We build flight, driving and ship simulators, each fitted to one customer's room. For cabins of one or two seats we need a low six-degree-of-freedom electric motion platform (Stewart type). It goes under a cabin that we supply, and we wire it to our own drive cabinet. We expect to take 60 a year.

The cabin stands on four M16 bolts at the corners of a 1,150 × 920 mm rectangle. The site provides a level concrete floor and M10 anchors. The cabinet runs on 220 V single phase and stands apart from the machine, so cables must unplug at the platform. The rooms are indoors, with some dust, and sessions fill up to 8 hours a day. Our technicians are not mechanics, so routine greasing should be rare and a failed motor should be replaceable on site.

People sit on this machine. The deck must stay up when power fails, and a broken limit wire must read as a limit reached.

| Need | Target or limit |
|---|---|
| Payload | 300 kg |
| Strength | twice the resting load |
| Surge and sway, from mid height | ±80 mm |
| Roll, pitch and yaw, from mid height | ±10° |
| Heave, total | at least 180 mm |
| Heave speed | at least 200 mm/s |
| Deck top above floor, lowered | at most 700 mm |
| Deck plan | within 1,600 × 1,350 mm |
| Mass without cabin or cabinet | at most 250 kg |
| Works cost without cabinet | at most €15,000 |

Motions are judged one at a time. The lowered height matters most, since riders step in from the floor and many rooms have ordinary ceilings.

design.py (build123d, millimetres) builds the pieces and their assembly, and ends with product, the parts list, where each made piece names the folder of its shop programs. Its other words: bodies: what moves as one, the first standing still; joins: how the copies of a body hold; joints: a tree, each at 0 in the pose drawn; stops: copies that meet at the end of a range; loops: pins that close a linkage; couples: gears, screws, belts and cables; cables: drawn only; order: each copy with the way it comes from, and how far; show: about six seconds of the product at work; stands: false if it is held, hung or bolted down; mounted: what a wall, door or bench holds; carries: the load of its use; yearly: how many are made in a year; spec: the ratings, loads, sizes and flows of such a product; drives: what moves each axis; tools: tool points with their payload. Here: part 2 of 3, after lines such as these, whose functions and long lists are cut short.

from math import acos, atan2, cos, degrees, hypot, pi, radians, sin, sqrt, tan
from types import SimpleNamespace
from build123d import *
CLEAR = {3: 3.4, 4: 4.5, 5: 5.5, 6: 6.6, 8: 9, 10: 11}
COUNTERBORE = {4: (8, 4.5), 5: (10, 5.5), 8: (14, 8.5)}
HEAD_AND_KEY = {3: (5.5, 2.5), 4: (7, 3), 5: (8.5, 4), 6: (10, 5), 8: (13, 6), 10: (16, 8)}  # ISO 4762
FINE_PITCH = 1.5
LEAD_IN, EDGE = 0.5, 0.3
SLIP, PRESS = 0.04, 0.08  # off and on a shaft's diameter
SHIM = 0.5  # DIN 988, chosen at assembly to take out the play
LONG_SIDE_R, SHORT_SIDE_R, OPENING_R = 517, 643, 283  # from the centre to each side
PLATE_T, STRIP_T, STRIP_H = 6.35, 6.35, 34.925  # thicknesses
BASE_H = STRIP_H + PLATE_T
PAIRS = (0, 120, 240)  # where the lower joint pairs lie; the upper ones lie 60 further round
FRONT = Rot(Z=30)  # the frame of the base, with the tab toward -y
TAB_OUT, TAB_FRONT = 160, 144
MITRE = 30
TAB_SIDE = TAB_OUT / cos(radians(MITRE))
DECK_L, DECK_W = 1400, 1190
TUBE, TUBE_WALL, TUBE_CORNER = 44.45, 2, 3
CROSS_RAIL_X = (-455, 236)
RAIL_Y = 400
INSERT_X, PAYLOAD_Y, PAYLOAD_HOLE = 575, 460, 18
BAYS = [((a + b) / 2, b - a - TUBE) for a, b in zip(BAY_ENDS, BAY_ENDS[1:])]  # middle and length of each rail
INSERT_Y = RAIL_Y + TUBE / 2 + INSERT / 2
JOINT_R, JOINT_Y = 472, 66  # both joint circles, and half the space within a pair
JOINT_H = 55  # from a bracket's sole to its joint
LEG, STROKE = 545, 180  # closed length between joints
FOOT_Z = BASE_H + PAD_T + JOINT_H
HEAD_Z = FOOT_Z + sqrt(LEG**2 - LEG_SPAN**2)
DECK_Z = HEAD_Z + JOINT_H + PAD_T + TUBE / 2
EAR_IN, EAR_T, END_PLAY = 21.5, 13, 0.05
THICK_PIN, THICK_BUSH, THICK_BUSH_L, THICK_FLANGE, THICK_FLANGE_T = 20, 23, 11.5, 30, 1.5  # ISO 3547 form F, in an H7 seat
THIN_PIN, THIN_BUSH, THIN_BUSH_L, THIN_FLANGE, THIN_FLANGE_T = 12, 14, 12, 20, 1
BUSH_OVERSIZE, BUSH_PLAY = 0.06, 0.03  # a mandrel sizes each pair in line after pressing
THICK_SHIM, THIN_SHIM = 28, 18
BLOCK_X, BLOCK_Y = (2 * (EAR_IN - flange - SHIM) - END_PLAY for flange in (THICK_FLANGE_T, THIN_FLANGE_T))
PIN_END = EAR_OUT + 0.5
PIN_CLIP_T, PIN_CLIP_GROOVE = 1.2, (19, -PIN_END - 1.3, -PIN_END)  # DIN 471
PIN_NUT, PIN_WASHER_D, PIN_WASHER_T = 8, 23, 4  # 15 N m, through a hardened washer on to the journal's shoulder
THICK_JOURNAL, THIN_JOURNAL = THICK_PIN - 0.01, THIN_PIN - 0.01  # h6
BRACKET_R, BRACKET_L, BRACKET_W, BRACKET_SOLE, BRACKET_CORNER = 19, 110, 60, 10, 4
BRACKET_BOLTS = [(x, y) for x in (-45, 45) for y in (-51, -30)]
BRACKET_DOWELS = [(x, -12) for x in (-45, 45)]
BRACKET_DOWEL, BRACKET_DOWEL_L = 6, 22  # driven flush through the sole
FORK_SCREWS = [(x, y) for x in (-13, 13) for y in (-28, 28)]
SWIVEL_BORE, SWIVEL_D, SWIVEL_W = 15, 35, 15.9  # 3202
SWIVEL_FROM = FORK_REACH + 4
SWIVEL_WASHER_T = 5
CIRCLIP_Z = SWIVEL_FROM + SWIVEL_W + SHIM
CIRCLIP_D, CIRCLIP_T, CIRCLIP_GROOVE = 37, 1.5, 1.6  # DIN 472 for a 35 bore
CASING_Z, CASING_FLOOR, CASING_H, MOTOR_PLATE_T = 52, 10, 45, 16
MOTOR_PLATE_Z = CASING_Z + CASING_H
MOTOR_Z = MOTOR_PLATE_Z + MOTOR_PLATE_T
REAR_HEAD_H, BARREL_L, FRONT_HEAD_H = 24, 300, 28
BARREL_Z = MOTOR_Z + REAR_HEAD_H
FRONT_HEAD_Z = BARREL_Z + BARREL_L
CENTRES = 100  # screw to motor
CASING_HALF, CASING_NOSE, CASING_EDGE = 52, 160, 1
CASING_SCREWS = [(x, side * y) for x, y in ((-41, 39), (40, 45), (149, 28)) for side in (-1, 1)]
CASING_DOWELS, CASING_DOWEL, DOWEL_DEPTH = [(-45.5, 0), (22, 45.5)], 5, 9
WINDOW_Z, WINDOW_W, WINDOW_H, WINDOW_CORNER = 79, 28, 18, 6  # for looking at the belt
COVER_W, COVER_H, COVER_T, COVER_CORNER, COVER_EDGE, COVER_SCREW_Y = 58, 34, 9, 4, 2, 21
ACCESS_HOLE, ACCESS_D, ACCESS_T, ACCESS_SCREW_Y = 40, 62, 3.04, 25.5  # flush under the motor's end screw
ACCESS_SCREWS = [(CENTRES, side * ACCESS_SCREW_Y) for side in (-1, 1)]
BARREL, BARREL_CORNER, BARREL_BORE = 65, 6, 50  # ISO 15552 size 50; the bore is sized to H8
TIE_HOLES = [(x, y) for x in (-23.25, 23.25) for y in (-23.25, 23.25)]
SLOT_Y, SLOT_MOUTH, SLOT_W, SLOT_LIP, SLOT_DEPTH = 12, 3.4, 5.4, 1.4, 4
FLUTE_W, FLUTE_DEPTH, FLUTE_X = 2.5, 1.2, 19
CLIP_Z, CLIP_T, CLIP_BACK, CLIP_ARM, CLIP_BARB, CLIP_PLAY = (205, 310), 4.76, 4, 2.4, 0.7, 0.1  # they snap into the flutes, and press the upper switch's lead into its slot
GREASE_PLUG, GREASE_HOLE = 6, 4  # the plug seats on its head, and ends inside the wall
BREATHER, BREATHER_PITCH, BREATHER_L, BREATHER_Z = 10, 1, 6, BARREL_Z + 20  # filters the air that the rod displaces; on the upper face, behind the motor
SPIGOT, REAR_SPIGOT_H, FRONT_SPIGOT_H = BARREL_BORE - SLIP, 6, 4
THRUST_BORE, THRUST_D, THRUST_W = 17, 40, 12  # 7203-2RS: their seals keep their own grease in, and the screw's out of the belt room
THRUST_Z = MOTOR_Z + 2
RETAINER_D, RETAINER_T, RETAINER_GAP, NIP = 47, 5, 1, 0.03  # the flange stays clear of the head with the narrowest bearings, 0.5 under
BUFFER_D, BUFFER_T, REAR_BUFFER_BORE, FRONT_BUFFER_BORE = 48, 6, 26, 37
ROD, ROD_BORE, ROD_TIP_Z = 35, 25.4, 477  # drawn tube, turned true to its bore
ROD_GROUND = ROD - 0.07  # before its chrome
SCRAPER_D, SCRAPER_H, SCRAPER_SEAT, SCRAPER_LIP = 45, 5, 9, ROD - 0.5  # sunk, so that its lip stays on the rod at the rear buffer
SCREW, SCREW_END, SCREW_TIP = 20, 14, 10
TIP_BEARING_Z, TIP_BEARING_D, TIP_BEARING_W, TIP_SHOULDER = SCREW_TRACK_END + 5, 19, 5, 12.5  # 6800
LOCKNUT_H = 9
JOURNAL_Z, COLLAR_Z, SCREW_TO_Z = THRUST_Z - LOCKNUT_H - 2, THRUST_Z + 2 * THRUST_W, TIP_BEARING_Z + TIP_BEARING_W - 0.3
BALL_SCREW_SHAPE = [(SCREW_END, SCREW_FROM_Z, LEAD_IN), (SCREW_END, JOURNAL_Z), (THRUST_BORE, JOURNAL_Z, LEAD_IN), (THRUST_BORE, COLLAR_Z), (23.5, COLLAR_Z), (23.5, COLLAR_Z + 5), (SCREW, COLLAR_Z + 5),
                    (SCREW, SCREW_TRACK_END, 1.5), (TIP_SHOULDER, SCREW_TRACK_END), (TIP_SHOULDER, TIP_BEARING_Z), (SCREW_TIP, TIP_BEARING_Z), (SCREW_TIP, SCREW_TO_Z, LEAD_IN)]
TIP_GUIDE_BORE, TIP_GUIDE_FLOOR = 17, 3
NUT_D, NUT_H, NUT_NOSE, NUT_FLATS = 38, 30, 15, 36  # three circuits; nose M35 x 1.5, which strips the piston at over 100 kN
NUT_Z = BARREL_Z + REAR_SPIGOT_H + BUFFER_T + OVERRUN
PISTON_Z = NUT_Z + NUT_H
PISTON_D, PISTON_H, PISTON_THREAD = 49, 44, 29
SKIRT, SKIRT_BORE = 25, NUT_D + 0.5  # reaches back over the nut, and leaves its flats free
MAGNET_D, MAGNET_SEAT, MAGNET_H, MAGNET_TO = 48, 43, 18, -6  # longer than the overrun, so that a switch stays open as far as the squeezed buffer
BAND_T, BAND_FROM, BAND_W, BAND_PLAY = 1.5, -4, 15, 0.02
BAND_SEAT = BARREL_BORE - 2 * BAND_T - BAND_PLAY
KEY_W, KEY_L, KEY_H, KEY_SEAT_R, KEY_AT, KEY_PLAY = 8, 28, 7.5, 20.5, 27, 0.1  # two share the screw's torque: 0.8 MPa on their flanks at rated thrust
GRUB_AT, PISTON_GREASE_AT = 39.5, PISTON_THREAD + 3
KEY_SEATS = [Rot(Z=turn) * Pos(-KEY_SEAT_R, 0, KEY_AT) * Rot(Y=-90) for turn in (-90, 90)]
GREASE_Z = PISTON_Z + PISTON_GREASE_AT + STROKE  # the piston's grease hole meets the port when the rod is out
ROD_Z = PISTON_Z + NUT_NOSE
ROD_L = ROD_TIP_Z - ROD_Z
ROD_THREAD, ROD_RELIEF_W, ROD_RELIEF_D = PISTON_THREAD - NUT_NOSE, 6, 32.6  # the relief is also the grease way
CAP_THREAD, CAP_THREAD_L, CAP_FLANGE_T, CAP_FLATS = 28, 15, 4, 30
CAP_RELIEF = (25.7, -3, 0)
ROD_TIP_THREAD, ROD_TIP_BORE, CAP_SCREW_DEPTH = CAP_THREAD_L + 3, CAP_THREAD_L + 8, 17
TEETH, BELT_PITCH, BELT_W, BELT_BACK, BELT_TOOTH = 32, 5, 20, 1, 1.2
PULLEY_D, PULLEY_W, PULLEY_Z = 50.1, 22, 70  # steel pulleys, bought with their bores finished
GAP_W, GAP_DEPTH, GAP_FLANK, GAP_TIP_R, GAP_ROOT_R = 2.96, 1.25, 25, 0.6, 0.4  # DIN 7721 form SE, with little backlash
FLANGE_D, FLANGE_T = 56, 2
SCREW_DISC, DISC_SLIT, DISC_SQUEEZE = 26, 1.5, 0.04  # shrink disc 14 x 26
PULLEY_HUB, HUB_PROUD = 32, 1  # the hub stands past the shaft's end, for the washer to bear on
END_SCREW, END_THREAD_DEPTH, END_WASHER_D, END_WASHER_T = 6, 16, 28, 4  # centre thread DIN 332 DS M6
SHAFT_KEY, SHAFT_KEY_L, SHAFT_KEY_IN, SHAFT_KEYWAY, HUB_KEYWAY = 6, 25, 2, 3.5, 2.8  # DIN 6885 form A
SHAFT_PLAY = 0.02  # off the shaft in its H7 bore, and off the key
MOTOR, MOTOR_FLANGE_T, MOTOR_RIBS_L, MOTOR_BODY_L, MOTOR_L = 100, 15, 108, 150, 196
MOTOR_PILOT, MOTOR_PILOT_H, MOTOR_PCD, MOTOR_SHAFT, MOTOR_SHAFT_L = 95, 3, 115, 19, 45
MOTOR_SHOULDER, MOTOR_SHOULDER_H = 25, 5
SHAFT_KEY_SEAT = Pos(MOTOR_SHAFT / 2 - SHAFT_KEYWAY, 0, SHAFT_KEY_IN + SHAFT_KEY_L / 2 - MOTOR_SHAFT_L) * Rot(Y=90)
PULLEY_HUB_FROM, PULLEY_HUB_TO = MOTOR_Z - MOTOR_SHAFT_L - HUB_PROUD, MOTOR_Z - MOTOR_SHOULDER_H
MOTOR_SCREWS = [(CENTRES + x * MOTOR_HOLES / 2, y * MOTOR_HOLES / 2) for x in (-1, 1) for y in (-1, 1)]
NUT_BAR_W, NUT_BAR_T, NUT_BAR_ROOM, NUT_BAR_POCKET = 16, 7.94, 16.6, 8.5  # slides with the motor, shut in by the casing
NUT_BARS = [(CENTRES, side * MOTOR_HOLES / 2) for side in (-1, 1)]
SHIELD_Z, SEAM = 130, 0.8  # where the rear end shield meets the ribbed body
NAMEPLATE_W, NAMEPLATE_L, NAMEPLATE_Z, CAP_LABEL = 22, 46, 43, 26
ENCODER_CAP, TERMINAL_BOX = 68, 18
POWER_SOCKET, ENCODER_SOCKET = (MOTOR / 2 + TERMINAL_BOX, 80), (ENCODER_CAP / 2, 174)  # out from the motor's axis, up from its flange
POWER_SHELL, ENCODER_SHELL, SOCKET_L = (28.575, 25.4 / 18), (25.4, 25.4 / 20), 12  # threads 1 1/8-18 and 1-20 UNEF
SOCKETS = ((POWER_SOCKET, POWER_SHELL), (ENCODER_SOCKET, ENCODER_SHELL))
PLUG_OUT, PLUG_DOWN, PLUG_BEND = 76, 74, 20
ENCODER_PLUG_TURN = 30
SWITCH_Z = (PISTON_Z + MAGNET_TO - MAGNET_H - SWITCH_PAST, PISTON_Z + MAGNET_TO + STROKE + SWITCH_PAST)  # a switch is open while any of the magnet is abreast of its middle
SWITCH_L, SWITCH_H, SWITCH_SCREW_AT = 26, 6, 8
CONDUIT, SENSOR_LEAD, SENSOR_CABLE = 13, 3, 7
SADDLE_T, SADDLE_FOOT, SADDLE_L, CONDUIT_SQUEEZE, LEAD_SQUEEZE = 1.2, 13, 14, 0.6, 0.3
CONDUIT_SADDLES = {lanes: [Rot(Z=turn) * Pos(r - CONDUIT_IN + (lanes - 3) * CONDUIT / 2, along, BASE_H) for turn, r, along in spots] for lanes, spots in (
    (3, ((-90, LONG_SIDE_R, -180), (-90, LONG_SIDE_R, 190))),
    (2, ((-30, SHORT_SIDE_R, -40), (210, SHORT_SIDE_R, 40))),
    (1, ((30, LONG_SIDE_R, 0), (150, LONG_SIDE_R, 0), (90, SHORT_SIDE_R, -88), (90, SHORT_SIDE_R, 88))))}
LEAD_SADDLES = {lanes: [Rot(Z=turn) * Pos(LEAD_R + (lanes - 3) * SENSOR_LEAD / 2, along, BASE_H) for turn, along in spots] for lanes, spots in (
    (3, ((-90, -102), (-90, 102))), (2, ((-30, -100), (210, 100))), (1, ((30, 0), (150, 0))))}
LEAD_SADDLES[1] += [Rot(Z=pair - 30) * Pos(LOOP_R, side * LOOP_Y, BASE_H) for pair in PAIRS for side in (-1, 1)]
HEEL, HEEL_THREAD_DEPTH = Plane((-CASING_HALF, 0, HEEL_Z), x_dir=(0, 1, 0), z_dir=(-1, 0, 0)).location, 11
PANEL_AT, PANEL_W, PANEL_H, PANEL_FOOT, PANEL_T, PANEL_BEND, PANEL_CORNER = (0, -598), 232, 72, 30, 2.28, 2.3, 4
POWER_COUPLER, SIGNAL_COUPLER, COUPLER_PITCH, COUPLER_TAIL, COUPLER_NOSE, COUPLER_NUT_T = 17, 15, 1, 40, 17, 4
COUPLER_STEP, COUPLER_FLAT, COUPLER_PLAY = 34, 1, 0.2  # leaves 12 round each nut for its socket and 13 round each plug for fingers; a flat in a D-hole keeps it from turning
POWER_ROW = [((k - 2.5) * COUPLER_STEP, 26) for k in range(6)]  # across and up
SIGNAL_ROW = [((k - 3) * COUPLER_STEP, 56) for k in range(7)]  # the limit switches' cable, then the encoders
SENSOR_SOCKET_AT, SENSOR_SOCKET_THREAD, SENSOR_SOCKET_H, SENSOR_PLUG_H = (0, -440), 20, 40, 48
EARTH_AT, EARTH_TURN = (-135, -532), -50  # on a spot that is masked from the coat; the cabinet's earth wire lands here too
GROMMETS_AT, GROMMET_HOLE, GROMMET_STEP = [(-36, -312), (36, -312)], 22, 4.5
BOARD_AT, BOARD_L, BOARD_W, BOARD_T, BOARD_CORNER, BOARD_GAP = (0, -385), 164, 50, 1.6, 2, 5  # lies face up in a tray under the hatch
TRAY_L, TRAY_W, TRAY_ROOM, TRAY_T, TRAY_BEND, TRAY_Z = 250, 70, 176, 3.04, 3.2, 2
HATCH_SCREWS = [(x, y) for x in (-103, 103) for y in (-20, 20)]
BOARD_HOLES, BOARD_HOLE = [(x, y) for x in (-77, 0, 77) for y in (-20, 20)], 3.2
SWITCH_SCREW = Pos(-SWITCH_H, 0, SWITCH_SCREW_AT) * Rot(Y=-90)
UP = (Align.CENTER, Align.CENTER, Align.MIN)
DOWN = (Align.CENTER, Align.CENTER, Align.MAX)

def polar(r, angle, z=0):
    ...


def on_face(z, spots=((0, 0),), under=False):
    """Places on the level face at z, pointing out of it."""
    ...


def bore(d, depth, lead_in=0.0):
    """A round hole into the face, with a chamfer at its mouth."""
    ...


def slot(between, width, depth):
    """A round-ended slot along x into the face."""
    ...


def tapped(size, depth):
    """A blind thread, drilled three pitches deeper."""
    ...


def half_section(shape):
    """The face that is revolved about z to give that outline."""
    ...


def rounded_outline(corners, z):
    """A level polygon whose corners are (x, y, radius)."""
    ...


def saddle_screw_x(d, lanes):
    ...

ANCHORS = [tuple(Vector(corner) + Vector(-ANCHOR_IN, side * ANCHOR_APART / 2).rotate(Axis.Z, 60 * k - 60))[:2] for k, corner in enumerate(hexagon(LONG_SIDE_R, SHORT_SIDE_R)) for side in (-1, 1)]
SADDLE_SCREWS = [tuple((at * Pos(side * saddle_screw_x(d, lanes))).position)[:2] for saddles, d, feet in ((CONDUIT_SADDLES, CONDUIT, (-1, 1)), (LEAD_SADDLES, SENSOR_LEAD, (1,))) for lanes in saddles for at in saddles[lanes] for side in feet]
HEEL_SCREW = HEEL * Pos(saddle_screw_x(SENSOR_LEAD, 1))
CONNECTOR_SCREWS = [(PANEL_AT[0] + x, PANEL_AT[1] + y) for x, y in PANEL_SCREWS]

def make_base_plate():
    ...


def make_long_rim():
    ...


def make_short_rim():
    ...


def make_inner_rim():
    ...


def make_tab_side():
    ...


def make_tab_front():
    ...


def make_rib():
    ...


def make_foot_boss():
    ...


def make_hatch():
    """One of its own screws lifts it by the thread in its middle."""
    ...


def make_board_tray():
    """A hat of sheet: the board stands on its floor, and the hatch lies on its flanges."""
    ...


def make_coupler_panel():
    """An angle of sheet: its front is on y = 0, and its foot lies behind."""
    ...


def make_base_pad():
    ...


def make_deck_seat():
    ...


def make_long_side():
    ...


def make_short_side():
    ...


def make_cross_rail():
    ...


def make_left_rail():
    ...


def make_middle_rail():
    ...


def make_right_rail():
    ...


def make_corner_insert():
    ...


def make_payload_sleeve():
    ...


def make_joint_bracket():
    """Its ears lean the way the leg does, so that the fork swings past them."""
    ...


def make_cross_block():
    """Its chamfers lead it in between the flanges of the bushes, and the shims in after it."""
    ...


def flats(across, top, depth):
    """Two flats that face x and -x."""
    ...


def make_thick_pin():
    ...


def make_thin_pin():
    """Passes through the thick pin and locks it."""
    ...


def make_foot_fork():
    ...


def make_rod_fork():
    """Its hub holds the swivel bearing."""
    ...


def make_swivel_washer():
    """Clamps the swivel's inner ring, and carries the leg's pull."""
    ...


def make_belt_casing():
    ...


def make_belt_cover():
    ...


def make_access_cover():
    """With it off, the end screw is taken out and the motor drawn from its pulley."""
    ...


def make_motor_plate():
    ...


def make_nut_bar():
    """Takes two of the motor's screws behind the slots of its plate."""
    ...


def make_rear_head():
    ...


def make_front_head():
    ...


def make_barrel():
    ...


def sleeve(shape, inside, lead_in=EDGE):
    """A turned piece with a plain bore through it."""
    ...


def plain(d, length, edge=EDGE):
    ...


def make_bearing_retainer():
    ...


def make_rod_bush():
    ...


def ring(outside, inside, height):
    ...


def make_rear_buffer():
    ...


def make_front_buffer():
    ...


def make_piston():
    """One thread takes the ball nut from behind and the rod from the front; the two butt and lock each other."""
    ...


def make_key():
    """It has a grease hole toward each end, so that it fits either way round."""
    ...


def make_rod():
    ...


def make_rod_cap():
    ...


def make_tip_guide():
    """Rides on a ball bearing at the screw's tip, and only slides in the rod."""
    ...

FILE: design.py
def clip_outline():
    """Corners (x, y, radius) of the lead clip, about the barrel's axis."""
    face, side = -BARREL / 2, BARREL / 2 + CLIP_PLAY
    hook, tip = CLIP_PLAY - FLUTE_X - FLUTE_W / 2, FLUTE_W / 2 - FLUTE_X
    nib, press = SLOT_MOUTH / 2 - 2 * CLIP_PLAY, face + SLOT_DEPTH - SENSOR_LEAD + LEAD_SQUEEZE
    half = [(face, SLOT_Y - nib, 0), (press, SLOT_Y - nib, 0), (press, SLOT_Y + nib, 0), (face, SLOT_Y + nib, 0), (face, side, BARREL_CORNER - 1), (hook, side, 0), (hook, BARREL / 2 - CLIP_BARB, 0),
            (tip, side, 0), (tip, side + CLIP_ARM, 1), (face - CLIP_BACK, side + CLIP_ARM, BARREL_CORNER + CLIP_ARM)]
    return [*half, *((x, -y, r) for x, y, r in half[::-1])]


def make_lead_clip():
    with BuildPart() as clip:
        extrude(rounded_outline(clip_outline(), 0), CLIP_T, dir=(0, 0, 1))
    return clip.part


def make_junction_board():
    with BuildPart() as board:
        with BuildSketch():
            RectangleRounded(BOARD_L, BOARD_W, BOARD_CORNER)
            with Locations(*BOARD_HOLES):
                Circle(BOARD_HOLE / 2, mode=Mode.SUBTRACT)
        extrude(amount=BOARD_T)
    return board.part


# ================================================================ bought pieces
def socket_screw(shape, key, depth):
    with BuildPart() as screw:
        revolve(half_section(shape), Axis.Z)
        with BuildSketch(Plane.XY.offset(shape[-1][1])):
            RegularPolygon(key / 2, 6, major_radius=False)
        extrude(amount=-depth, mode=Mode.SUBTRACT)
    return screw.part


def cap_screw(size, length):
    across, key = HEAD_AND_KEY[size]
    return socket_screw([(size, -length, 0.1 * size), (size, 0), (across, 0), (across, size, 0.1 * size)], key, 0.55 * size)


def countersunk_screw(size, length):
    return socket_screw([(size, -length, 0.1 * size), (size, -0.62 * size), (2.24 * size, 0)], 2 * size / 3, 0.44 * size)


def set_screw(size, length):
    return socket_screw([(size, -length, min(0.6, 0.12 * size)), (size, 0)], size / 2, min(0.39 * length, 0.6 * size))


def dowel(d, length):
    with BuildPart() as pin:
        revolve(half_section(plain(d, length, 0.1 * d)), Axis.Z)
    return pin.part


def make_grease_plug():
    return socket_screw([(GREASE_PLUG, -6, 0.6), (GREASE_PLUG, 0), (10.5, 0), (10.5, 0.5), (9.5, 1.4), (7.5, 2.5), (5, 3.3)], 4, 2)  # ISO 7380 M6


def make_breather():
    """A hollow plug, closed by a dome of sintered bronze."""
    with BuildPart() as plug:
        with BuildSketch():
            RegularPolygon(13 / 2, 6, major_radius=False)
        extrude(amount=4)
        revolve(half_section([(BREATHER, -BREATHER_L, LEAD_IN), (BREATHER, 4), (11, 4), (11, 7, 1.5)]), Axis.Z)
        with on_face(-BREATHER_L, under=True):
            bore(6.5, BREATHER_L + 5)
    return plug.part


def make_pin_nut():
    with BuildPart() as nut:  # ISO 7040 M8
        with BuildSketch():
            RegularPolygon(13 / 2, 6, major_radius=False)
        extrude(amount=6.8)
        revolve(half_section([(15.1, 0, 0.8), (15.1, 6.8, 0.8)]), Axis.Z, mode=Mode.INTERSECT)
        revolve(half_section([(12.2, 6.8), (12.2, 9.2, 0.9)]), Axis.Z)
        Hole(PIN_NUT / 2)
    return nut.part


def bearing_ring(inside, outside, width, outer):
    """The inner ring carries the row of balls as a bead; the outer one has its track and the shields"""
    shoulder, track, ball = inside + 0.3 * (outside - inside), inside + 0.68 * (outside - inside), min(1.5, width / 8)
    row = lambda play: [(shoulder + play, 0), (shoulder + play, 0.2 * width - play / 2), (track + play, 0.2 * width - play / 2, ball), (track + play, 0.8 * width + play / 2, ball), (shoulder + play, 0.8 * width + play / 2), (shoulder + play, width)]
    with BuildPart() as race:
        if outer:
            revolve(half_section(plain(outside, width)), Axis.Z)
            revolve(half_section(row(0.1)), Axis.Z, mode=Mode.SUBTRACT)
            for z in (0, width):
                with on_face(z, under=z == 0):
                    bore(track + 1, 0.4)
        else:
            add(sleeve(row(0), inside, LEAD_IN))
    return race.part


def flanged_bush(journal, outside, length, flange, flange_t):
    """The back of its flange is on z = 0. It is oversize until its seat squeezes it."""
    return sleeve([(flange, -flange_t, EDGE), (flange, 0), (outside + BUSH_OVERSIZE, 0), (outside + BUSH_OVERSIZE, length - flange_t, EDGE)], journal + BUSH_PLAY)


def split_ring(outside, inside, thickness, gap):
    """A circlip, without its lugs"""
    with BuildPart() as clip:
        add(ring(outside, inside, thickness))
        Box(outside, gap, thickness, align=(Align.MIN, Align.CENTER, Align.MIN), mode=Mode.SUBTRACT)
    return clip.part


def make_locknut():
    with BuildPart() as nut:  # GUK, with its nylon ring at z = 0
        add(sleeve([(23.5, 0, 1), (23.5, 3.5), (28, 3.5, LEAD_IN), (28, LOCKNUT_H, 2)], THRUST_BORE, 0))
        with PolarLocations(28 / 2, 4):
            Box(4, 4, 4 * LOCKNUT_H, mode=Mode.SUBTRACT)
    return nut.part


def make_ball_screw():
    """Its ball track is left plain"""
    with BuildPart() as screw:
        revolve(half_section(BALL_SCREW_SHAPE), Axis.Z)
        with on_face(SCREW_TO_Z):
            tapped(5, 12)
    return screw.part


def make_ball_nut():
    with BuildPart() as nut:
        add(sleeve([(NUT_D, 0, LEAD_IN), (NUT_D, NUT_H), (ROD, NUT_H), (ROD, NUT_H + NUT_NOSE, 1)], SCREW + 0.1, 0))
        flats(NUT_FLATS, NUT_H - SKIRT, NUT_H - SKIRT)
    return nut.part


def make_guide_band():
    with BuildPart() as band:
        add(sleeve(plain(BAND_SEAT + 2 * BAND_T, BAND_W - 0.2, LEAD_IN), BAND_SEAT, 0))
        with Locations((BAND_SEAT / 2, 0)):
            Box(4 * BAND_T, 2, 4 * BAND_W, mode=Mode.SUBTRACT)
    return band.part


def make_scraper():
    with BuildPart() as scraper:
        revolve(half_section([(SCRAPER_D + PRESS, 0, EDGE), (SCRAPER_D + PRESS, SCRAPER_H), (ROD + 5, SCRAPER_H), (ROD + 1.5, SCRAPER_H + 3)]), Axis.Z)
        revolve(half_section([(ROD + 3, 0), (ROD + 3, SCRAPER_H - 2), (SCRAPER_LIP, SCRAPER_H + 2), (SCRAPER_LIP, SCRAPER_H + 3)]), Axis.Z, mode=Mode.SUBTRACT)
    return scraper.part


def shrink_disc(shaft, outside, length, screw):
    """Drawn as tightened: its slit cones squeeze the shaft and spread into the hub."""
    with BuildPart() as disc:
        add(sleeve(plain(outside + DISC_SQUEEZE, length), shaft - DISC_SQUEEZE))
        Box(outside, DISC_SLIT, length, align=(Align.MIN, Align.CENTER, Align.MIN), mode=Mode.SUBTRACT)
        with PolarLocations((shaft + outside) / 4, 4, start_angle=45):
            Cylinder(HEAD_AND_KEY[screw][0] / 2, screw, align=DOWN)
    return disc.part


def pulley(inside, flanges):
    root, floor = PULLEY_D / 2 - GAP_DEPTH, GAP_W / 2 - GAP_DEPTH * tan(radians(GAP_FLANK))
    with BuildPart() as wheel:
        with BuildSketch() as section:
            Circle(PULLEY_D / 2)
            with PolarLocations(root, TEETH):
                Polygon((0, -floor), (GAP_DEPTH, -GAP_W / 2), (GAP_DEPTH, GAP_W / 2), (0, floor), align=None, mode=Mode.SUBTRACT)
            for at, r in ((PULLEY_D / 2, GAP_TIP_R), (root, GAP_ROOT_R)):
                fillet([v for v in section.vertices() if abs(hypot(v.X, v.Y) - at) < 0.1], r)
        extrude(amount=PULLEY_W)
        if flanges:
            revolve(half_section([(FLANGE_D, -FLANGE_T), (FLANGE_D, 0, LEAD_IN)]), Axis.Z)
            revolve(half_section([(FLANGE_D, PULLEY_W, LEAD_IN), (FLANGE_D, PULLEY_W + FLANGE_T)]), Axis.Z)
        for z in (-FLANGE_T * flanges, PULLEY_W + FLANGE_T * flanges):
            with on_face(z, under=z < PULLEY_W):
                bore(inside, PULLEY_W, LEAD_IN)
    return wheel.part


def make_motor_pulley():
    start, end = PULLEY_HUB_FROM - PULLEY_Z, PULLEY_HUB_TO - PULLEY_Z
    with BuildPart() as wheel:
        add(pulley(MOTOR_SHAFT, flanges=True))
        revolve(half_section([(PULLEY_HUB, start, EDGE), (PULLEY_HUB, end, LEAD_IN)]), Axis.Z)
        for z in (start, end):
            with on_face(z, under=z == start):
                bore(MOTOR_SHAFT, end - start, LEAD_IN)
        with on_face(end):
            Box(MOTOR_SHAFT / 2 + HUB_KEYWAY, SHAFT_KEY, end - start, align=(Align.MIN, Align.CENTER, Align.MAX), mode=Mode.SUBTRACT)
    return wheel.part


def make_shaft_key():
    with BuildPart() as key:
        with BuildSketch():
            SlotOverall(SHAFT_KEY_L - KEY_PLAY, SHAFT_KEY - SHAFT_PLAY)
        extrude(amount=SHAFT_KEY)
        chamfer(key.edges().filter_by(Plane.XY), EDGE)
    return key.part


def make_belt():
    """Teeth are drawn on the free runs only"""
    with BuildPart() as belt:
        with BuildSketch():
            SlotCenterToCenter(CENTRES, PULLEY_D + 2 * BELT_BACK)
            SlotCenterToCenter(CENTRES, PULLEY_D, mode=Mode.SUBTRACT)
            for turn in (0, 180):
                with Locations(Rot(Z=turn) * Pos(0, -PULLEY_D / 2)), GridLocations(BELT_PITCH, 0, 16, 1):
                    Trapezoid(2.65, BELT_TOOTH, 70, align=(Align.CENTER, Align.MIN))
        extrude(amount=BELT_W)
    return belt.part


def rotor_shape(play):
    shaft, shoulder = MOTOR_SHAFT - SHAFT_PLAY, MOTOR_SHOULDER + play
    return [(shaft, -MOTOR_SHAFT_L, LEAD_IN), (shaft, -MOTOR_SHOULDER_H), (shoulder, -MOTOR_SHOULDER_H), (shoulder, 25 - play),
            (50 + play, 25 - play), (50 + play, 105 + play), (15 + play, 105 + play), (15 + play, MOTOR_L - 20 + play)]


def make_motor_case():
    with BuildPart() as case:
        with BuildSketch():
            RectangleRounded(MOTOR, MOTOR, 10)
        extrude(amount=MOTOR_BODY_L)
        chamfer(case.edges().group_by(Axis.Z)[-1], 5)
        with BuildSketch(Plane.XY.offset(MOTOR_FLANGE_T)):  # flutes for the key
            with GridLocations(MOTOR, MOTOR, 2, 2):
                RectangleRounded(36, 36, 8)
        extrude(amount=MOTOR_L, mode=Mode.SUBTRACT)
        with BuildSketch(Plane.XY.offset(MOTOR_FLANGE_T)):  # cooling ribs
            for turn in (90, 180, 270):
                with Locations(Rot(Z=turn) * Pos(MOTOR / 2, 0)), GridLocations(0, 8, 1, 7):
                    Rectangle(5, 3.5)
        extrude(amount=MOTOR_RIBS_L, mode=Mode.SUBTRACT)
        with BuildSketch(Plane.XY.offset(MOTOR_FLANGE_T), Plane.XY.offset(SHIELD_Z)):  # seams of the end shields
            Rectangle(2 * MOTOR, 2 * MOTOR)
            Rectangle(MOTOR - 2 * SEAM, MOTOR - 2 * SEAM, mode=Mode.SUBTRACT)
        extrude(amount=SEAM, mode=Mode.SUBTRACT)
        with Locations((0, MOTOR / 2 - 2, NAMEPLATE_Z), (0, 2 - MOTOR / 2, NAMEPLATE_Z)):  # pads for the rating plate
            Box(NAMEPLATE_W, 5, NAMEPLATE_L)
        with BuildSketch(Plane.XY.offset(MOTOR_BODY_L)):
            RectangleRounded(ENCODER_CAP, ENCODER_CAP, 16)
        extrude(amount=MOTOR_L - MOTOR_BODY_L)
        fillet(case.edges().group_by(Axis.Z)[-1], 4)
        with BuildSketch(Plane.XY.offset(MOTOR_L)):  # recess for the encoder's label
            RectangleRounded(CAP_LABEL, CAP_LABEL, 2)
        extrude(amount=-SEAM, mode=Mode.SUBTRACT)
        with BuildSketch(Plane.YZ.offset(MOTOR / 2)):
            with Locations((0, POWER_SOCKET[1] + 12)):
                RectangleRounded(54, 78, 6)
        extrude(amount=TERMINAL_BOX, taper=8)
        for (x, z), (shell, _) in SOCKETS:
            with Locations(Pos(x, 0, z) * Rot(Y=90)):
                Box(shell + 6.5, shell + 6.5, 3, align=UP)
                Cylinder(shell / 2, 3 + SOCKET_L, align=UP)
        Cylinder(MOTOR_PILOT / 2 - 0.01, MOTOR_PILOT_H, align=DOWN)
        with on_face(MOTOR_FLANGE_T, [(x - CENTRES, y) for x, y in MOTOR_SCREWS]):
            bore(CLEAR[8], MOTOR_FLANGE_T)
        revolve(half_section(rotor_shape(0.1)), Axis.Z, mode=Mode.SUBTRACT)
    return case.part


def make_motor_rotor():
    with BuildPart() as rotor:
        revolve(half_section(rotor_shape(0)), Axis.Z)
        with Locations(SHAFT_KEY_SEAT * Pos(Z=SHAFT_KEY)):
            slot(SHAFT_KEY_L - SHAFT_KEY, SHAFT_KEY, SHAFT_KEY)
        with on_face(-MOTOR_SHAFT_L, under=True):
            tapped(END_SCREW, END_THREAD_DEPTH)
    return rotor.part


def elbow_plug(shell):
    """It leaves the socket's face along z and turns toward x."""
    tail = Plane((0, 0, PLUG_OUT), z_dir=(1, 0, 0))
    nut, neck, collar = shell + 5.5, shell - 1.5, shell + 2
    with BuildPart() as plug:
        with BuildLine(Plane.XZ):
            FilletPolyline((0, 24), (0, PLUG_OUT), (26, PLUG_OUT), radius=PLUG_BEND)
        with BuildSketch(Plane.XY.offset(24)):
            Circle(neck / 2 - 1.5)
        sweep()
        revolve(half_section([(nut, 3, 1), (nut, 22, 1), (neck, 22), (neck, 34), (collar, 34, 1), (collar, 46, 1)]), Axis.Z)
        revolve(tail.location * half_section([(neck + 1, 24, 1), (neck + 1, 33), (collar, 33, 1), (collar, 41, 1), (neck - 4, 41), (CONDUIT + 4, PLUG_DOWN)]), Axis(tail.origin, tail.z_dir))
        with Locations((0, 0, 22)), PolarLocations(nut / 2, 12, start_angle=15):  # grip ribs of the coupling nut
            Box(1.6, 2.5, 12, align=DOWN, mode=Mode.SUBTRACT)
        with on_face(3, under=True):
            bore(shell, SOCKET_L + 1)
        with Locations(tail.location * Pos(Z=PLUG_DOWN)):
            bore(CONDUIT + 0.2, 4)
    return plug.part


def make_limit_switch():
    """Stands on the barrel's face, x = 0, with its foot in a slot."""
    with BuildPart() as switch:
        with BuildSketch():
            Rectangle(SWITCH_H, 7, align=(Align.MAX, Align.CENTER))
            Rectangle(SLOT_LIP, SLOT_MOUTH - 0.3, align=(Align.MIN, Align.CENTER))
            with Locations((SLOT_LIP, 0)):
                Rectangle(SLOT_DEPTH - SLOT_LIP - 0.5, SLOT_W - 0.4, align=(Align.MIN, Align.CENTER))
        extrude(amount=SWITCH_L / 2, both=True)
        with Locations(SWITCH_SCREW):
            bore(2.5, SWITCH_H + SLOT_DEPTH)
    return switch.part


def saddle(d, squeeze, lanes, feet):
    """Clamps so many lanes of cables, two deep. Its rubber lining is drawn as one with it"""
    wide, high, screw = lanes * d, 2 * d - squeeze, saddle_screw_x(d, lanes)
    with BuildPart() as clip:
        with BuildSketch(Plane.XZ):
            RectangleRounded(wide + 2 * SADDLE_T, 2 * (high + SADDLE_T), 0.45 * d + SADDLE_T)
            with Locations(*[(side * (wide + SADDLE_T + SADDLE_FOOT) / 2, 0) for side in feet]):
                Rectangle(SADDLE_T + SADDLE_FOOT, 2 * SADDLE_T)
            RectangleRounded(wide, 2 * high, 0.45 * d, mode=Mode.SUBTRACT)
            split(bisect_by=Plane.ZX)
        extrude(amount=SADDLE_L / 2, both=True)
        with on_face(SADDLE_T, [(side * screw, 0) for side in feet]):
            bore(CLEAR[5], SADDLE_T)
    return clip.part


def coupler(nose, cable):
    """Its flange lies behind the panel, on z = 0. The gland in its tail grips and seals the cable and clamps its screen; the cabinet's plug is pushed into its keyed nose."""
    body = nose + 4
    with BuildPart() as shell:
        revolve(half_section([(body, -COUPLER_TAIL, 1.5), (body, 12 - COUPLER_TAIL, LEAD_IN), (body - 2, 12 - COUPLER_TAIL), (body - 2, -4), (body, -4, LEAD_IN), (body, 0), (nose, 0), (nose, COUPLER_NOSE, LEAD_IN)]), Axis.Z)
        with on_face(COUPLER_NOSE, [(0, nose - COUPLER_FLAT)]):
            Box(nose, nose, COUPLER_NOSE, align=DOWN, mode=Mode.SUBTRACT)
        with on_face(COUPLER_NOSE):
            bore(nose - 4, 9, EDGE)
        with on_face(COUPLER_NOSE - 1, [(0, nose / 2 - 2.5)]):
            Box(2, 2, 8, align=DOWN)
        with on_face(-COUPLER_TAIL, under=True):
            bore(cable + 0.2, 4)
    return shell.part


def ring_nut(thread_d):
    with BuildPart() as nut:
        add(sleeve(plain(thread_d + 5, COUPLER_NUT_T), thread_d, 0))
        with PolarLocations((thread_d + 5) / 2, 4, start_angle=45):
            Box(2.4, 2.5, 4 * COUPLER_NUT_T, mode=Mode.SUBTRACT)
    return nut.part


def make_sensor_socket():
    with BuildPart() as socket:
        revolve(half_section([(SENSOR_SOCKET_THREAD, -PLATE_T - 2, 1), (SENSOR_SOCKET_THREAD, 0), (27, 0), (27, 4, 1), (23, 4), (23, SENSOR_SOCKET_H), (SENSOR_SOCKET_THREAD, SENSOR_SOCKET_H), (SENSOR_SOCKET_THREAD, SENSOR_SOCKET_H + 9, 1)]), Axis.Z)
    return socket.part


def make_sensor_plug():
    with BuildPart() as plug:
        revolve(half_section([(30, 0, 1), (30, 5, 1), (25, 5), (25, 18, 1), (22, 18), (22, 24), (25, 24, 1), (25, 33, 1), (19, 33), (15, SENSOR_PLUG_H, 1)]), Axis.Z)
        with on_face(0, under=True):
            bore(SENSOR_SOCKET_THREAD, 10)
    return plug.part


def make_earth_lug():
    with BuildPart() as lug:
        with BuildSketch():
            with Locations((7, 0)):
                SlotCenterToCenter(14, 11)
            Circle(6.4 / 2, mode=Mode.SUBTRACT)
        extrude(amount=1)
        with Locations((15, 0)):
            Box(10, 6, 6, align=UP)
    return lug.part

def make_grommet():
    """It is slit to each hole, so the leads go in with their plugs on; the slits are left out"""
    with BuildPart() as grommet:
        revolve(half_section([(GROMMET_HOLE + 1.5, -PLATE_T - 2, 1), (GROMMET_HOLE + 1.5, -PLATE_T), (GROMMET_HOLE, -PLATE_T), (GROMMET_HOLE, 0), (GROMMET_HOLE + 4, 0), (GROMMET_HOLE + 4, 1.5, LEAD_IN)]), Axis.Z)
        with GridLocations(GROMMET_STEP, GROMMET_STEP, 2, 3):
            Hole(SENSOR_LEAD / 2)
    return grommet.part


# ================================================================ places
def joint(centre, radius, along, up, side):
    """A universal joint. Its thick pin lies along the radius, its fork looks along the leg, and the thin pin's nut is on the open side."""
    across = along.cross(radius).normalized()
    return SimpleNamespace(
        centre=centre, thick=radius, thin=across,
        bracket=Plane(centre, x_dir=radius * side * up, z_dir=(0, 0, up)).location,
        cross=Plane(centre, x_dir=radius, z_dir=radius.cross(across)).location,
        fork=Plane(centre, x_dir=across.cross(along), z_dir=along).location,
        pin=Plane(centre, x_dir=radius, z_dir=across * side * up).location)


def leg(number, pair, side):
    low = Vector(JOINT_R, side * JOINT_Y, FOOT_Z).rotate(Axis.Z, pair)
    high = Vector(JOINT_R, -side * JOINT_Y, HEAD_Z).rotate(Axis.Z, pair + 60 * side)
    along = (high - low).normalized()
    foot, top = joint(low, polar(1, pair), along, 1, side), joint(high, polar(-1, pair + 60 * side), -along, -1, side)
    sockets = [foot.fork * Pos(CENTRES + x, 0, MOTOR_Z + z) * Rot(Y=90) * Rot(Z=turn) for (x, z), turn in ((POWER_SOCKET, 0), (ENCODER_SOCKET, side * ENCODER_PLUG_TURN))]
    switches = [foot.fork * Pos(-BARREL / 2, y * side * SLOT_Y, z) for y, z in zip((1, -1), SWITCH_Z)]
    return SimpleNamespace(n=number, pair=pair, side=side, along=along, foot=foot, top=top, at=foot.fork, sockets=sockets, switches=switches)


LEGS = [leg(2 * k + 1 + (side > 0), pair, side) for k, pair in enumerate(PAIRS) for side in (-1, 1)]
FEET, TOPS = [g.foot for g in LEGS], [g.top for g in LEGS]
JOINTS = FEET + TOPS
FLIP = Rot(X=180)
DECK = Pos(Z=DECK_Z)
HATCH = FRONT * Pos(*BOARD_AT, STRIP_H)
TRAY = FRONT * Pos(*BOARD_AT, TRAY_Z)
BOARD = TRAY * Pos(Z=TRAY_T + BOARD_GAP)
PANEL = FRONT * Pos(*PANEL_AT, BASE_H)
POWER_ENDS, SIGNAL_ENDS = ([PANEL * Pos(x, PANEL_T, z) * Rot(X=90) for x, z in row] for row in (POWER_ROW, SIGNAL_ROW))
COVER = Plane((CASING_NOSE, 0, WINDOW_Z), x_dir=(0, 1, 0), z_dir=(1, 0, 0)).location


def in_legs(piece, *places):
    return [g.at * place * piece for g in LEGS for place in places]


def at_spots(spots, z, under=False):
    return [Pos(x, y, z) * Rot(X=180 * under) for x, y in spots]


if __name__ == "__main__":
    long_rim, short_rim, inner_rim, tab_side, rib = make_long_rim(), make_short_rim(), make_inner_rim(), make_tab_side(), make_rib()
    base_pad, deck_seat, corner_insert = make_base_pad(), make_deck_seat(), make_corner_insert()
    long_side, short_side, cross_rail = make_long_side(), make_short_side(), make_cross_rail()
    left_rail, middle_rail, right_rail = make_left_rail(), make_middle_rail(), make_right_rail()
    bracket, block, thick_pin, thin_pin, pin_nut = make_joint_bracket(), make_cross_block(), make_thick_pin(), make_thin_pin(), make_pin_nut()
    thick_bush = flanged_bush(THICK_JOURNAL, THICK_BUSH, THICK_BUSH_L, THICK_FLANGE, THICK_FLANGE_T)
    thin_bush = flanged_bush(THIN_JOURNAL, THIN_BUSH, THIN_BUSH_L, THIN_FLANGE, THIN_FLANGE_T)
    thick_shim, thin_shim = ring(THICK_SHIM, THICK_PIN + 0.1, SHIM), ring(THIN_SHIM, THIN_PIN + 0.1, SHIM)
    bracket_bolt, bracket_dowel, pin_washer = cap_screw(10, 20), dowel(BRACKET_DOWEL, BRACKET_DOWEL_L), ring(PIN_WASHER_D, 8.4, PIN_WASHER_T)
    rod_fork, circlip, swivel_shim = make_rod_fork(), split_ring(CIRCLIP_D, 31, CIRCLIP_T, 7), ring(SWIVEL_D - 0.1, 25, SHIM)
    pin_clip = split_ring(24.2, PIN_CLIP_GROOVE[0], PIN_CLIP_T, 3)
    foot_boss, hatch_screw, payload_sleeve = make_foot_boss(), countersunk_screw(5, 12), make_payload_sleeve()
    swivel_outer, swivel_inner = (bearing_ring(SWIVEL_BORE, SWIVEL_D, SWIVEL_W, outer) for outer in (True, False))
    thrust_outer, thrust_inner = (bearing_ring(THRUST_BORE, THRUST_D, THRUST_W, outer) for outer in (True, False))
    tip_outer, tip_inner = (bearing_ring(SCREW_TIP, TIP_BEARING_D, TIP_BEARING_W, outer) for outer in (True, False))
    motor_plug, encoder_plug = (elbow_plug(shell) for _, (shell, _) in SOCKETS)
    power_coupler, encoder_coupler = coupler(POWER_COUPLER, CONDUIT), coupler(SIGNAL_COUPLER, CONDUIT)
    power_nut, signal_nut = ring_nut(POWER_COUPLER), ring_nut(SIGNAL_COUPLER)
    limit_switch, switch_screw, grommet = make_limit_switch(), set_screw(2.5, 10), make_grommet()
    conduit_saddle = {lanes: saddle(CONDUIT, CONDUIT_SQUEEZE, lanes, (-1, 1)) for lanes in CONDUIT_SADDLES}
    lead_saddle, saddle_screw = {lanes: saddle(SENSOR_LEAD, LEAD_SQUEEZE, lanes, (1,)) for lanes in LEAD_SADDLES}, cap_screw(5, 8)
    connector_screw, board_spacer, board_screw = cap_screw(5, 8), ring(6, 3.2, BOARD_GAP), cap_screw(3, 10)
    tab_side_x = TAB_FRONT / 2 + TAB_SIDE * sin(radians(MITRE)) / 2
    piston, front_head = Pos(Z=PISTON_Z), Pos(Z=FRONT_HEAD_Z + FRONT_HEAD_H) * FLIP

    assembly = Compound(children=[
        FRONT * Pos(Z=STRIP_H) * make_base_plate(),  # Base plate-1
        *[Rot(Z=pair + 60) * Pos(LONG_SIDE_R, 0) * long_rim for pair in PAIRS],  # Long rim
        *[Rot(Z=pair) * Pos(SHORT_SIDE_R, 0) * short_rim for pair in PAIRS],  # Short rim
        *[Rot(Z=60 * k) * Pos(OPENING_R + STRIP_T, 0) * inner_rim for k in range(6)],  # Inner rim
        *[FRONT * Pos(side * tab_side_x, -LONG_SIDE_R - TAB_OUT / 2) * Rot(Z=side * 60 - 90) * tab_side for side in (-1, 1)],  # Tab side
        FRONT * Rot(Z=-90) * Pos(LONG_SIDE_R + TAB_OUT, 0) * make_tab_front(),  # Tab front-1
        *[Rot(Z=g.pair) * Pos((SHORT_SIDE_R + OPENING_R) / 2, g.side * JOINT_Y + STRIP_T / 2) * Rot(Z=90) * rib for g in LEGS],  # Rib
        *[Rot(Z=pair) * Pos(JOINT_R, 0, BASE_H) * base_pad for pair in PAIRS],  # Base pad
        *[FRONT * at * foot_boss for at in at_spots(ANCHORS, 0)],  # Foot boss
        TRAY * make_board_tray(),  # Board tray-1
        HATCH * make_hatch(),  # Hatch-1
        *[HATCH * at * hatch_screw for at in at_spots(HATCH_SCREWS, PLATE_T)],  # Hatch screw

        *[DECK * Rot(Z=turn) * Pos(0, (TUBE - DECK_W) / 2) * long_side for turn in (0, 180)],  # Long side
        *[DECK * Rot(Z=turn) * Pos(0, (TUBE - DECK_L) / 2) * short_side for turn in (-90, 90)],  # Short side
        *[DECK * Pos(x, 0) * Rot(Z=90) * cross_rail for x in CROSS_RAIL_X],  # Cross rail
        *[DECK * Pos(BAYS[0][0], k * RAIL_Y) * left_rail for k in (-1, 0, 1)],  # Left rail
        *[DECK * Pos(BAYS[1][0], k * RAIL_Y) * middle_rail for k in (-1, 0, 1)],  # Middle rail
        *[DECK * Pos(BAYS[2][0], k * RAIL_Y) * right_rail for k in (-1, 0, 1)],  # Right rail
        *[DECK * Pos(x * INSERT_X, y * INSERT_Y) * Rot(Z=90 * y) * corner_insert for x in (-1, 1) for y in (-1, 1)],  # Corner insert
        *[DECK * Pos(x * INSERT_X, y * PAYLOAD_Y, -TUBE / 2) * payload_sleeve for x in (-1, 1) for y in (-1, 1)],  # Payload sleeve
        *[Rot(Z=pair + 60) * Pos(JOINT_R, 0, DECK_Z - TUBE / 2) * FLIP * deck_seat for pair in PAIRS],  # Deck seat

        *[j.bracket * bracket for j in JOINTS],  # Joint bracket
        *[j.bracket * at * bracket_bolt for j in JOINTS for at in at_spots(BRACKET_BOLTS, BRACKET_SOLE - JOINT_H)],  # Bracket bolt
        *[j.bracket * at * bracket_dowel for j in JOINTS for at in at_spots(BRACKET_DOWELS, BRACKET_SOLE - JOINT_H - BRACKET_DOWEL_L)],  # Bracket dowel
        *[j.bracket * Rot(Y=turn) * Pos(Z=EAR_IN) * thick_bush for j in JOINTS for turn in (90, -90)],  # Thick bush
        *[j.fork * Rot(X=turn) * Pos(Z=EAR_IN) * thin_bush for j in JOINTS for turn in (-90, 90)],  # Thin bush
        *[j.cross * block for j in JOINTS],  # Cross block
        *[j.cross * Rot(Y=turn) * Pos(Z=BLOCK_X / 2) * thick_shim for j in JOINTS for turn in (90, -90)],  # Thick shim
        *[j.cross * Rot(X=turn) * Pos(Z=BLOCK_Y / 2) * thin_shim for j in JOINTS for turn in (-90, 90)],  # Thin shim
        *[j.cross * Rot(Y=90) * thick_pin for j in JOINTS],  # Thick pin
        *[j.cross * Rot(Y=-90) * Pos(Z=PIN_END) * pin_clip for j in JOINTS],  # Pin clip
        *[j.pin * thin_pin for j in JOINTS],  # Thin pin
        *[j.pin * FLIP * Pos(Z=PIN_END) * pin_washer for j in JOINTS],  # Pin washer
        *[j.pin * FLIP * Pos(Z=PIN_END + PIN_WASHER_T) * pin_nut for j in JOINTS],  # Pin nut

        *in_legs(make_foot_fork(), Pos()),  # Foot fork
        *in_legs(countersunk_screw(6, 20), *at_spots(FORK_SCREWS, CASING_Z + CASING_FLOOR)),  # Fork screw
        *in_legs(make_belt_casing(), Pos(Z=CASING_Z)),  # Belt casing
        *in_legs(cap_screw(5, 50), *at_spots(CASING_SCREWS, CASING_Z + COUNTERBORE[5][1], under=True)),  # Casing screw
        *in_legs(dowel(CASING_DOWEL, 16), *at_spots(CASING_DOWELS, MOTOR_PLATE_Z - 8)),  # Casing dowel
        *in_legs(make_belt_cover(), COVER),  # Belt cover
        *in_legs(cap_screw(4, 12), *[COVER * Pos(side * COVER_SCREW_Y, 0, COVER_T - COUNTERBORE[4][1]) for side in (-1, 1)]),  # Cover screw
        *in_legs(make_access_cover(), Pos(CENTRES, 0, CASING_Z + ACCESS_T) * FLIP),  # Access cover
        *in_legs(countersunk_screw(4, 10), *at_spots(ACCESS_SCREWS, CASING_Z, under=True)),  # Access screw
        *in_legs(make_motor_plate(), Pos(Z=MOTOR_PLATE_Z)),  # Motor plate
        *in_legs(make_nut_bar(), *at_spots(NUT_BARS, MOTOR_PLATE_Z + NUT_BAR_POCKET - NUT_BAR_T)),  # Nut bar
        *in_legs(cap_screw(8, 50), *at_spots(TIE_HOLES, MOTOR_PLATE_Z + COUNTERBORE[8][1], under=True)),  # Rear tie screw
        *in_legs(make_bearing_retainer(), Pos(Z=MOTOR_Z)),  # Bearing retainer
        *in_legs(ring(RETAINER_D - 0.1, 37, SHIM), Pos(Z=MOTOR_Z - RETAINER_T - SHIM)),  # Retainer shim
        *in_legs(make_rear_head(), Pos(Z=MOTOR_Z)),  # Rear head
        *in_legs(thrust_outer, Pos(Z=THRUST_Z), Pos(Z=THRUST_Z + THRUST_W)),  # Thrust bearing outer
        *in_legs(thrust_inner, Pos(Z=THRUST_Z), Pos(Z=THRUST_Z + THRUST_W)),  # Thrust bearing inner
        *in_legs(make_locknut(), Pos(Z=THRUST_Z - LOCKNUT_H)),  # Locknut
        *in_legs(make_rear_buffer(), Pos(Z=BARREL_Z + REAR_SPIGOT_H)),  # Rear buffer
        *in_legs(make_barrel(), Pos(Z=BARREL_Z)),  # Barrel
        *in_legs(make_grease_plug(), Pos(BARREL / 2, 0, GREASE_Z) * Rot(Y=90)),  # Grease plug
        *in_legs(make_breather(), Pos(BARREL / 2, 0, BREATHER_Z) * Rot(Y=90)),  # Breather
        *[at * limit_switch for g in LEGS for at in g.switches],  # Limit switch
        *[at * SWITCH_SCREW * switch_screw for g in LEGS for at in g.switches],  # Switch screw
        *in_legs(make_lead_clip(), *[Pos(Z=z - CLIP_T / 2) for z in CLIP_Z]),  # Lead clip
        *in_legs(lead_saddle[1], HEEL),  # Heel saddle
        *in_legs(cap_screw(5, 10), HEEL_SCREW * Pos(Z=SADDLE_T)),  # Heel screw
        *in_legs(make_front_buffer(), Pos(Z=FRONT_HEAD_Z - FRONT_SPIGOT_H - BUFFER_T)),  # Front buffer
        *in_legs(make_front_head(), front_head),  # Front head
        *in_legs(make_rod_bush(), Pos(Z=FRONT_HEAD_Z - FRONT_SPIGOT_H)),  # Rod bush
        *in_legs(make_scraper(), Pos(Z=FRONT_HEAD_Z + FRONT_HEAD_H - SCRAPER_SEAT)),  # Scraper
        *in_legs(cap_screw(8, 40), *at_spots(TIE_HOLES, FRONT_HEAD_Z + FRONT_HEAD_H - COUNTERBORE[8][1])),  # Front tie screw

        *in_legs(make_ball_screw(), Pos()),  # Ball screw
        *in_legs(make_ball_nut(), Pos(Z=NUT_Z)),  # Ball nut
        *in_legs(make_tip_guide(), Pos(Z=TIP_BEARING_Z - TIP_GUIDE_FLOOR)),  # Tip guide
        *in_legs(tip_outer, Pos(Z=TIP_BEARING_Z)),  # Tip bearing outer
        *in_legs(tip_inner, Pos(Z=TIP_BEARING_Z)),  # Tip bearing inner
        *in_legs(ring(15, 5.3, 1.2), Pos(Z=TIP_BEARING_Z + TIP_BEARING_W)),  # Tip washer
        *in_legs(cap_screw(5, 10), Pos(Z=TIP_BEARING_Z + TIP_BEARING_W + 1.2)),  # Tip screw
        *in_legs(make_piston(), piston),  # Piston
        *in_legs(sleeve(plain(MAGNET_D, MAGNET_H), MAGNET_SEAT + 0.1), piston * Pos(Z=MAGNET_TO - MAGNET_H)),  # Magnet ring
        *in_legs(make_guide_band(), piston * Pos(Z=BAND_FROM + 0.1)),  # Guide band
        *in_legs(make_key(), *[piston * seat for seat in KEY_SEATS]),  # Key
        *in_legs(set_screw(5, 6), *[piston * Pos(Z=GRUB_AT) * Rot(Y=turn) * Pos(Z=ROD_GROUND / 2 + 6) for turn in (90, -90)]),  # Grub screw
        *in_legs(make_rod(), Pos(Z=ROD_Z)),  # Rod
        *in_legs(make_rod_cap(), Pos(Z=ROD_TIP_Z)),  # Rod cap
        *[j.fork * rod_fork for j in TOPS],  # Rod fork
        *[j.fork * Pos(Z=SWIVEL_FROM) * swivel_outer for j in TOPS],  # Swivel bearing outer
        *[j.fork * Pos(Z=SWIVEL_FROM) * swivel_inner for j in TOPS],  # Swivel bearing inner
        *[j.fork * Pos(Z=CIRCLIP_Z - SHIM) * swivel_shim for j in TOPS],  # Swivel shim
        *[j.fork * Pos(Z=CIRCLIP_Z) * circlip for j in TOPS],  # Circlip
        *in_legs(make_swivel_washer(), Pos(Z=LEG - SWIVEL_FROM + SWIVEL_WASHER_T) * FLIP),  # Swivel washer
        *in_legs(cap_screw(6, 20), Pos(Z=LEG - SWIVEL_FROM + SWIVEL_WASHER_T)),  # Swivel screw

        *in_legs(make_motor_case(), Pos(CENTRES, 0, MOTOR_Z)),  # Motor case
        *in_legs(make_motor_rotor(), Pos(CENTRES, 0, MOTOR_Z)),  # Motor rotor
        *in_legs(cap_screw(8, 30), *at_spots(MOTOR_SCREWS, MOTOR_Z + MOTOR_FLANGE_T)),  # Motor screw
        *[g.sockets[0] * motor_plug for g in LEGS],  # Motor plug
        *[g.sockets[1] * encoder_plug for g in LEGS],  # Encoder plug
        *in_legs(make_shaft_key(), Pos(CENTRES, 0, MOTOR_Z) * SHAFT_KEY_SEAT),  # Shaft key
        *in_legs(make_motor_pulley(), Pos(CENTRES, 0, PULLEY_Z)),  # Motor pulley
        *in_legs(ring(END_WASHER_D, CLEAR[END_SCREW], END_WASHER_T), Pos(CENTRES, 0, PULLEY_HUB_FROM) * FLIP),  # End washer
        *in_legs(cap_screw(END_SCREW, 16), Pos(CENTRES, 0, PULLEY_HUB_FROM - END_WASHER_T) * FLIP),  # End screw
        *in_legs(pulley(SCREW_DISC, flanges=False), Pos(Z=PULLEY_Z)),  # Screw pulley
        *in_legs(shrink_disc(SCREW_END, SCREW_DISC, 17, 3), Pos(Z=PULLEY_Z + 3)),  # Screw shrink disc
        *in_legs(make_belt(), Pos(CENTRES / 2, 0, PULLEY_Z + (PULLEY_W - BELT_W) / 2)),  # Belt

        *[FRONT * at * conduit_saddle[3] for at in CONDUIT_SADDLES[3]],  # Conduit saddle
        *[FRONT * at * conduit_saddle[2] for at in CONDUIT_SADDLES[2]],  # Middle conduit saddle
        *[FRONT * at * conduit_saddle[1] for at in CONDUIT_SADDLES[1]],  # Narrow conduit saddle
        *[FRONT * at * lead_saddle[3] for at in LEAD_SADDLES[3]],  # Lead saddle
        *[FRONT * at * lead_saddle[2] for at in LEAD_SADDLES[2]],  # Middle lead saddle
        *[FRONT * at * lead_saddle[1] for at in LEAD_SADDLES[1]],  # Narrow lead saddle
        *[FRONT * at * saddle_screw for at in at_spots(SADDLE_SCREWS, BASE_H + SADDLE_T)],  # Saddle screw
        PANEL * make_coupler_panel(),  # Coupler panel-1
        *[FRONT * at * connector_screw for at in at_spots(CONNECTOR_SCREWS, BASE_H + PANEL_T)],  # Connector screw
        *[at * power_coupler for at in POWER_ENDS],  # Power coupler
        *[at * encoder_coupler for at in SIGNAL_ENDS[1:]],  # Encoder coupler
        SIGNAL_ENDS[0] * coupler(SIGNAL_COUPLER, SENSOR_CABLE),  # Sensor coupler-1
        *[at * Pos(Z=PANEL_T) * power_nut for at in POWER_ENDS],  # Power coupler nut
        *[at * Pos(Z=PANEL_T) * signal_nut for at in SIGNAL_ENDS],  # Signal coupler nut
        FRONT * Pos(*SENSOR_SOCKET_AT, BASE_H) * make_sensor_socket(),  # Sensor socket-1
        FRONT * Pos(*SENSOR_SOCKET_AT, BASE_H + SENSOR_SOCKET_H) * make_sensor_plug(),  # Sensor plug-1
        FRONT * Pos(*EARTH_AT, BASE_H) * Rot(Z=EARTH_TURN) * make_earth_lug(),  # Earth lug-1
        FRONT * Pos(*EARTH_AT, BASE_H + 1) * cap_screw(6, 8),  # Earth screw-1
        *[FRONT * at * grommet for at in at_spots(GROMMETS_AT, BASE_H)],  # Grommet
        BOARD * make_junction_board(),  # Junction board-1
        *[BOARD * at * board_spacer for at in at_spots(BOARD_HOLES, -BOARD_GAP)],  # Board spacer
        *[BOARD * at * board_screw for at in at_spots(BOARD_HOLES, BOARD_T)],  # Board screw
    ])


# ================================================================ product
def copies(name, count):
    return [f"{name}-{k + 1}" for k in range(count)]


def share(n, *names):
    """The copies in leg or joint n; a name may come with the number that each has of it."""
    counted = [(name, 1) if isinstance(name, str) else name for name in names]
    return [f"{name}-{(n - 1) * count + k + 1}" for name, count in counted for k in range(count)]


def way(place, x, y, z):
    """A direction of that frame."""
    return (place * Pos(x, y, z)).position - place.position


def put(items, start, travel):
    return {"put": [items] if isinstance(items, str) else items, "from": start, "travel": travel}


def thread(male, d, pitch, start, end):
    as_point = lambda p: p if isinstance(p, tuple) else (0, 0, p)
    return {"male": male, "d": d, "pitch": pitch, "from": as_point(start), "to": as_point(end)}


def made(material, finish, *names, **more):
    return {name: {"folder": name.lower().replace(" ", "_"), "material": material, "finish": finish, **more} for name in names}


def bought(name, material, finish, grams, **more):
    return {"bought": name, "material": material, "finish": finish, "grams": grams, **more}


def panel_coupler(name, nose, grams):
    return bought(f"push-pull panel coupler M{nose} for a D-hole, {name}", "brass", "nickel", grams, threads=[thread(True, nose, COUPLER_PITCH, COUPLER_NOSE, 0)])


def panel_nut(nose):
    return bought(f"slotted ring nut M{nose} x {COUPLER_PITCH}", "brass", "nickel", 4, threads=[thread(False, nose, COUPLER_PITCH, 0, COUPLER_NUT_T)])


def black_screw(name):
    return {"bought": name, "finish": "blackened steel"}


STEEL, CARBON_STEEL, ALLOY = "mild steel S235", "steel C45", "aluminium 6061-T6"
BLACK_PAINT, BLACK_ANODISED = "#1b1b1e paint", "#202226 anodised"
SERVO = "AC servo motor 220 V 1 kW 3000 rpm 3.18 Nm, 100 flange, 17 bit encoder, 24 V brake"
BALL_SCREW = "ball screw 20 x 5 with machined ends and preloaded nut"
THRUST_BEARING, SWIVEL_BEARING = "sealed angular contact ball bearing 7203-2RS, greased for life, ground for a back-to-back pair", "double row angular contact ball bearing 3202-2RS"
TIP_BEARING = "ball bearing 6800-2Z"
CONDUIT_SADDLE_NAMES = {3: "Conduit saddle", 2: "Middle conduit saddle", 1: "Narrow conduit saddle"}
LEAD_SADDLE_NAMES = {3: "Lead saddle", 2: "Middle lead saddle", 1: "Narrow lead saddle"}

pieces = {
    **made(STEEL, BLACK_PAINT, "Base plate", "Long rim", "Short rim", "Inner rim", "Tab side", "Tab front", "Rib", "Base pad", "Foot boss", "Hatch"),
    **made("steel DC01", BLACK_PAINT, "Coupler panel", "Board tray"),
    **made(STEEL, "blackened steel", "Nut bar"),
    **made(STEEL, "#b9bec8 paint", "Long side", "Short side", "Cross rail", "Left rail", "Middle rail", "Right rail", "Corner insert", "Payload sleeve", "Deck seat"),
    **made(CARBON_STEEL, "blackened steel", "Joint bracket", "Cross block", "Foot fork", "Rod fork", "Swivel washer", "Bearing retainer"),
    **made("case-hardening steel 16MnCr5", "blackened steel", "Thick pin", "Thin pin"),
    **made(ALLOY, BLACK_ANODISED, "Belt casing", "Belt cover", "Motor plate", "Rear head", "Front head"),
    **made("aluminium 6063-T6", "aluminium", "Barrel"),
    **made("aluminium 5052-H32", BLACK_ANODISED, "Access cover"),
    **made(ALLOY, "aluminium", "Piston", threads=[thread(False, ROD, FINE_PITCH, 0, PISTON_THREAD)]),
    **made(CARBON_STEEL, "chrome", "Rod", threads=[thread(True, ROD, FINE_PITCH, 0, ROD_THREAD), thread(False, CAP_THREAD, FINE_PITCH, ROD_L, ROD_L - ROD_TIP_THREAD)]),
    **made(CARBON_STEEL, "zinc steel", "Rod cap", threads=[thread(True, CAP_THREAD, FINE_PITCH, -CAP_THREAD_L, CAP_RELIEF[1])]),
    **made("phosphor bronze", "bronze", "Rod bush", "Key"),
    **made("acetal (POM)", "white plastic", "Tip guide"),
    **made("acetal (POM)", "#d8d24a plastic", "Lead clip"),
    **made("rubber NBR", "black rubber", "Rear buffer", "Front buffer"),
    **made("FR4", "green plastic", "Junction board"),
    "Bracket bolt": black_screw("ISO4762 M10x20"),
    "Bracket dowel": {"bought": "ISO2338 6x22"},
    "Pin nut": black_screw("ISO7040 M8"),
    "Fork screw": black_screw("ISO10642 M6x20"),
    "Casing screw": black_screw("ISO4762 M5x50"),
    "Casing dowel": {"bought": "ISO2338 5x16"},
    "Cover screw": black_screw("ISO4762 M4x12"),
    "Access screw": black_screw("ISO10642 M4x10"),
    "Hatch screw": black_screw("ISO10642 M5x12"),
    "Rear tie screw": black_screw("ISO4762 M8x50"),
    "Front tie screw": black_screw("ISO4762 M8x40"),
    "Motor screw": black_screw("ISO4762 M8x30"),
    "End screw": black_screw("ISO4762 M6x16"),
    "Grease plug": {"bought": "ISO7380 M6x6", "finish": "zinc steel"},
    "Grub screw": black_screw("ISO4026 M5x6"),
    "Switch screw": {"bought": "ISO4026 M2.5x10"},
    "Tip screw": black_screw("ISO4762 M5x10"),
    "Swivel screw": black_screw("ISO4762 M6x20"),
    "Saddle screw": black_screw("ISO4762 M5x8"),
    "Heel screw": black_screw("ISO4762 M5x10"),
    "Connector screw": black_screw("ISO4762 M5x8"),
    "Earth screw": {"bought": "ISO4762 M6x8"},
    "Board screw": {"bought": "ISO4762 M3x10"},
    "Tip washer": bought("large washer DIN 9021 M5", "steel", "zinc steel", 1.5),
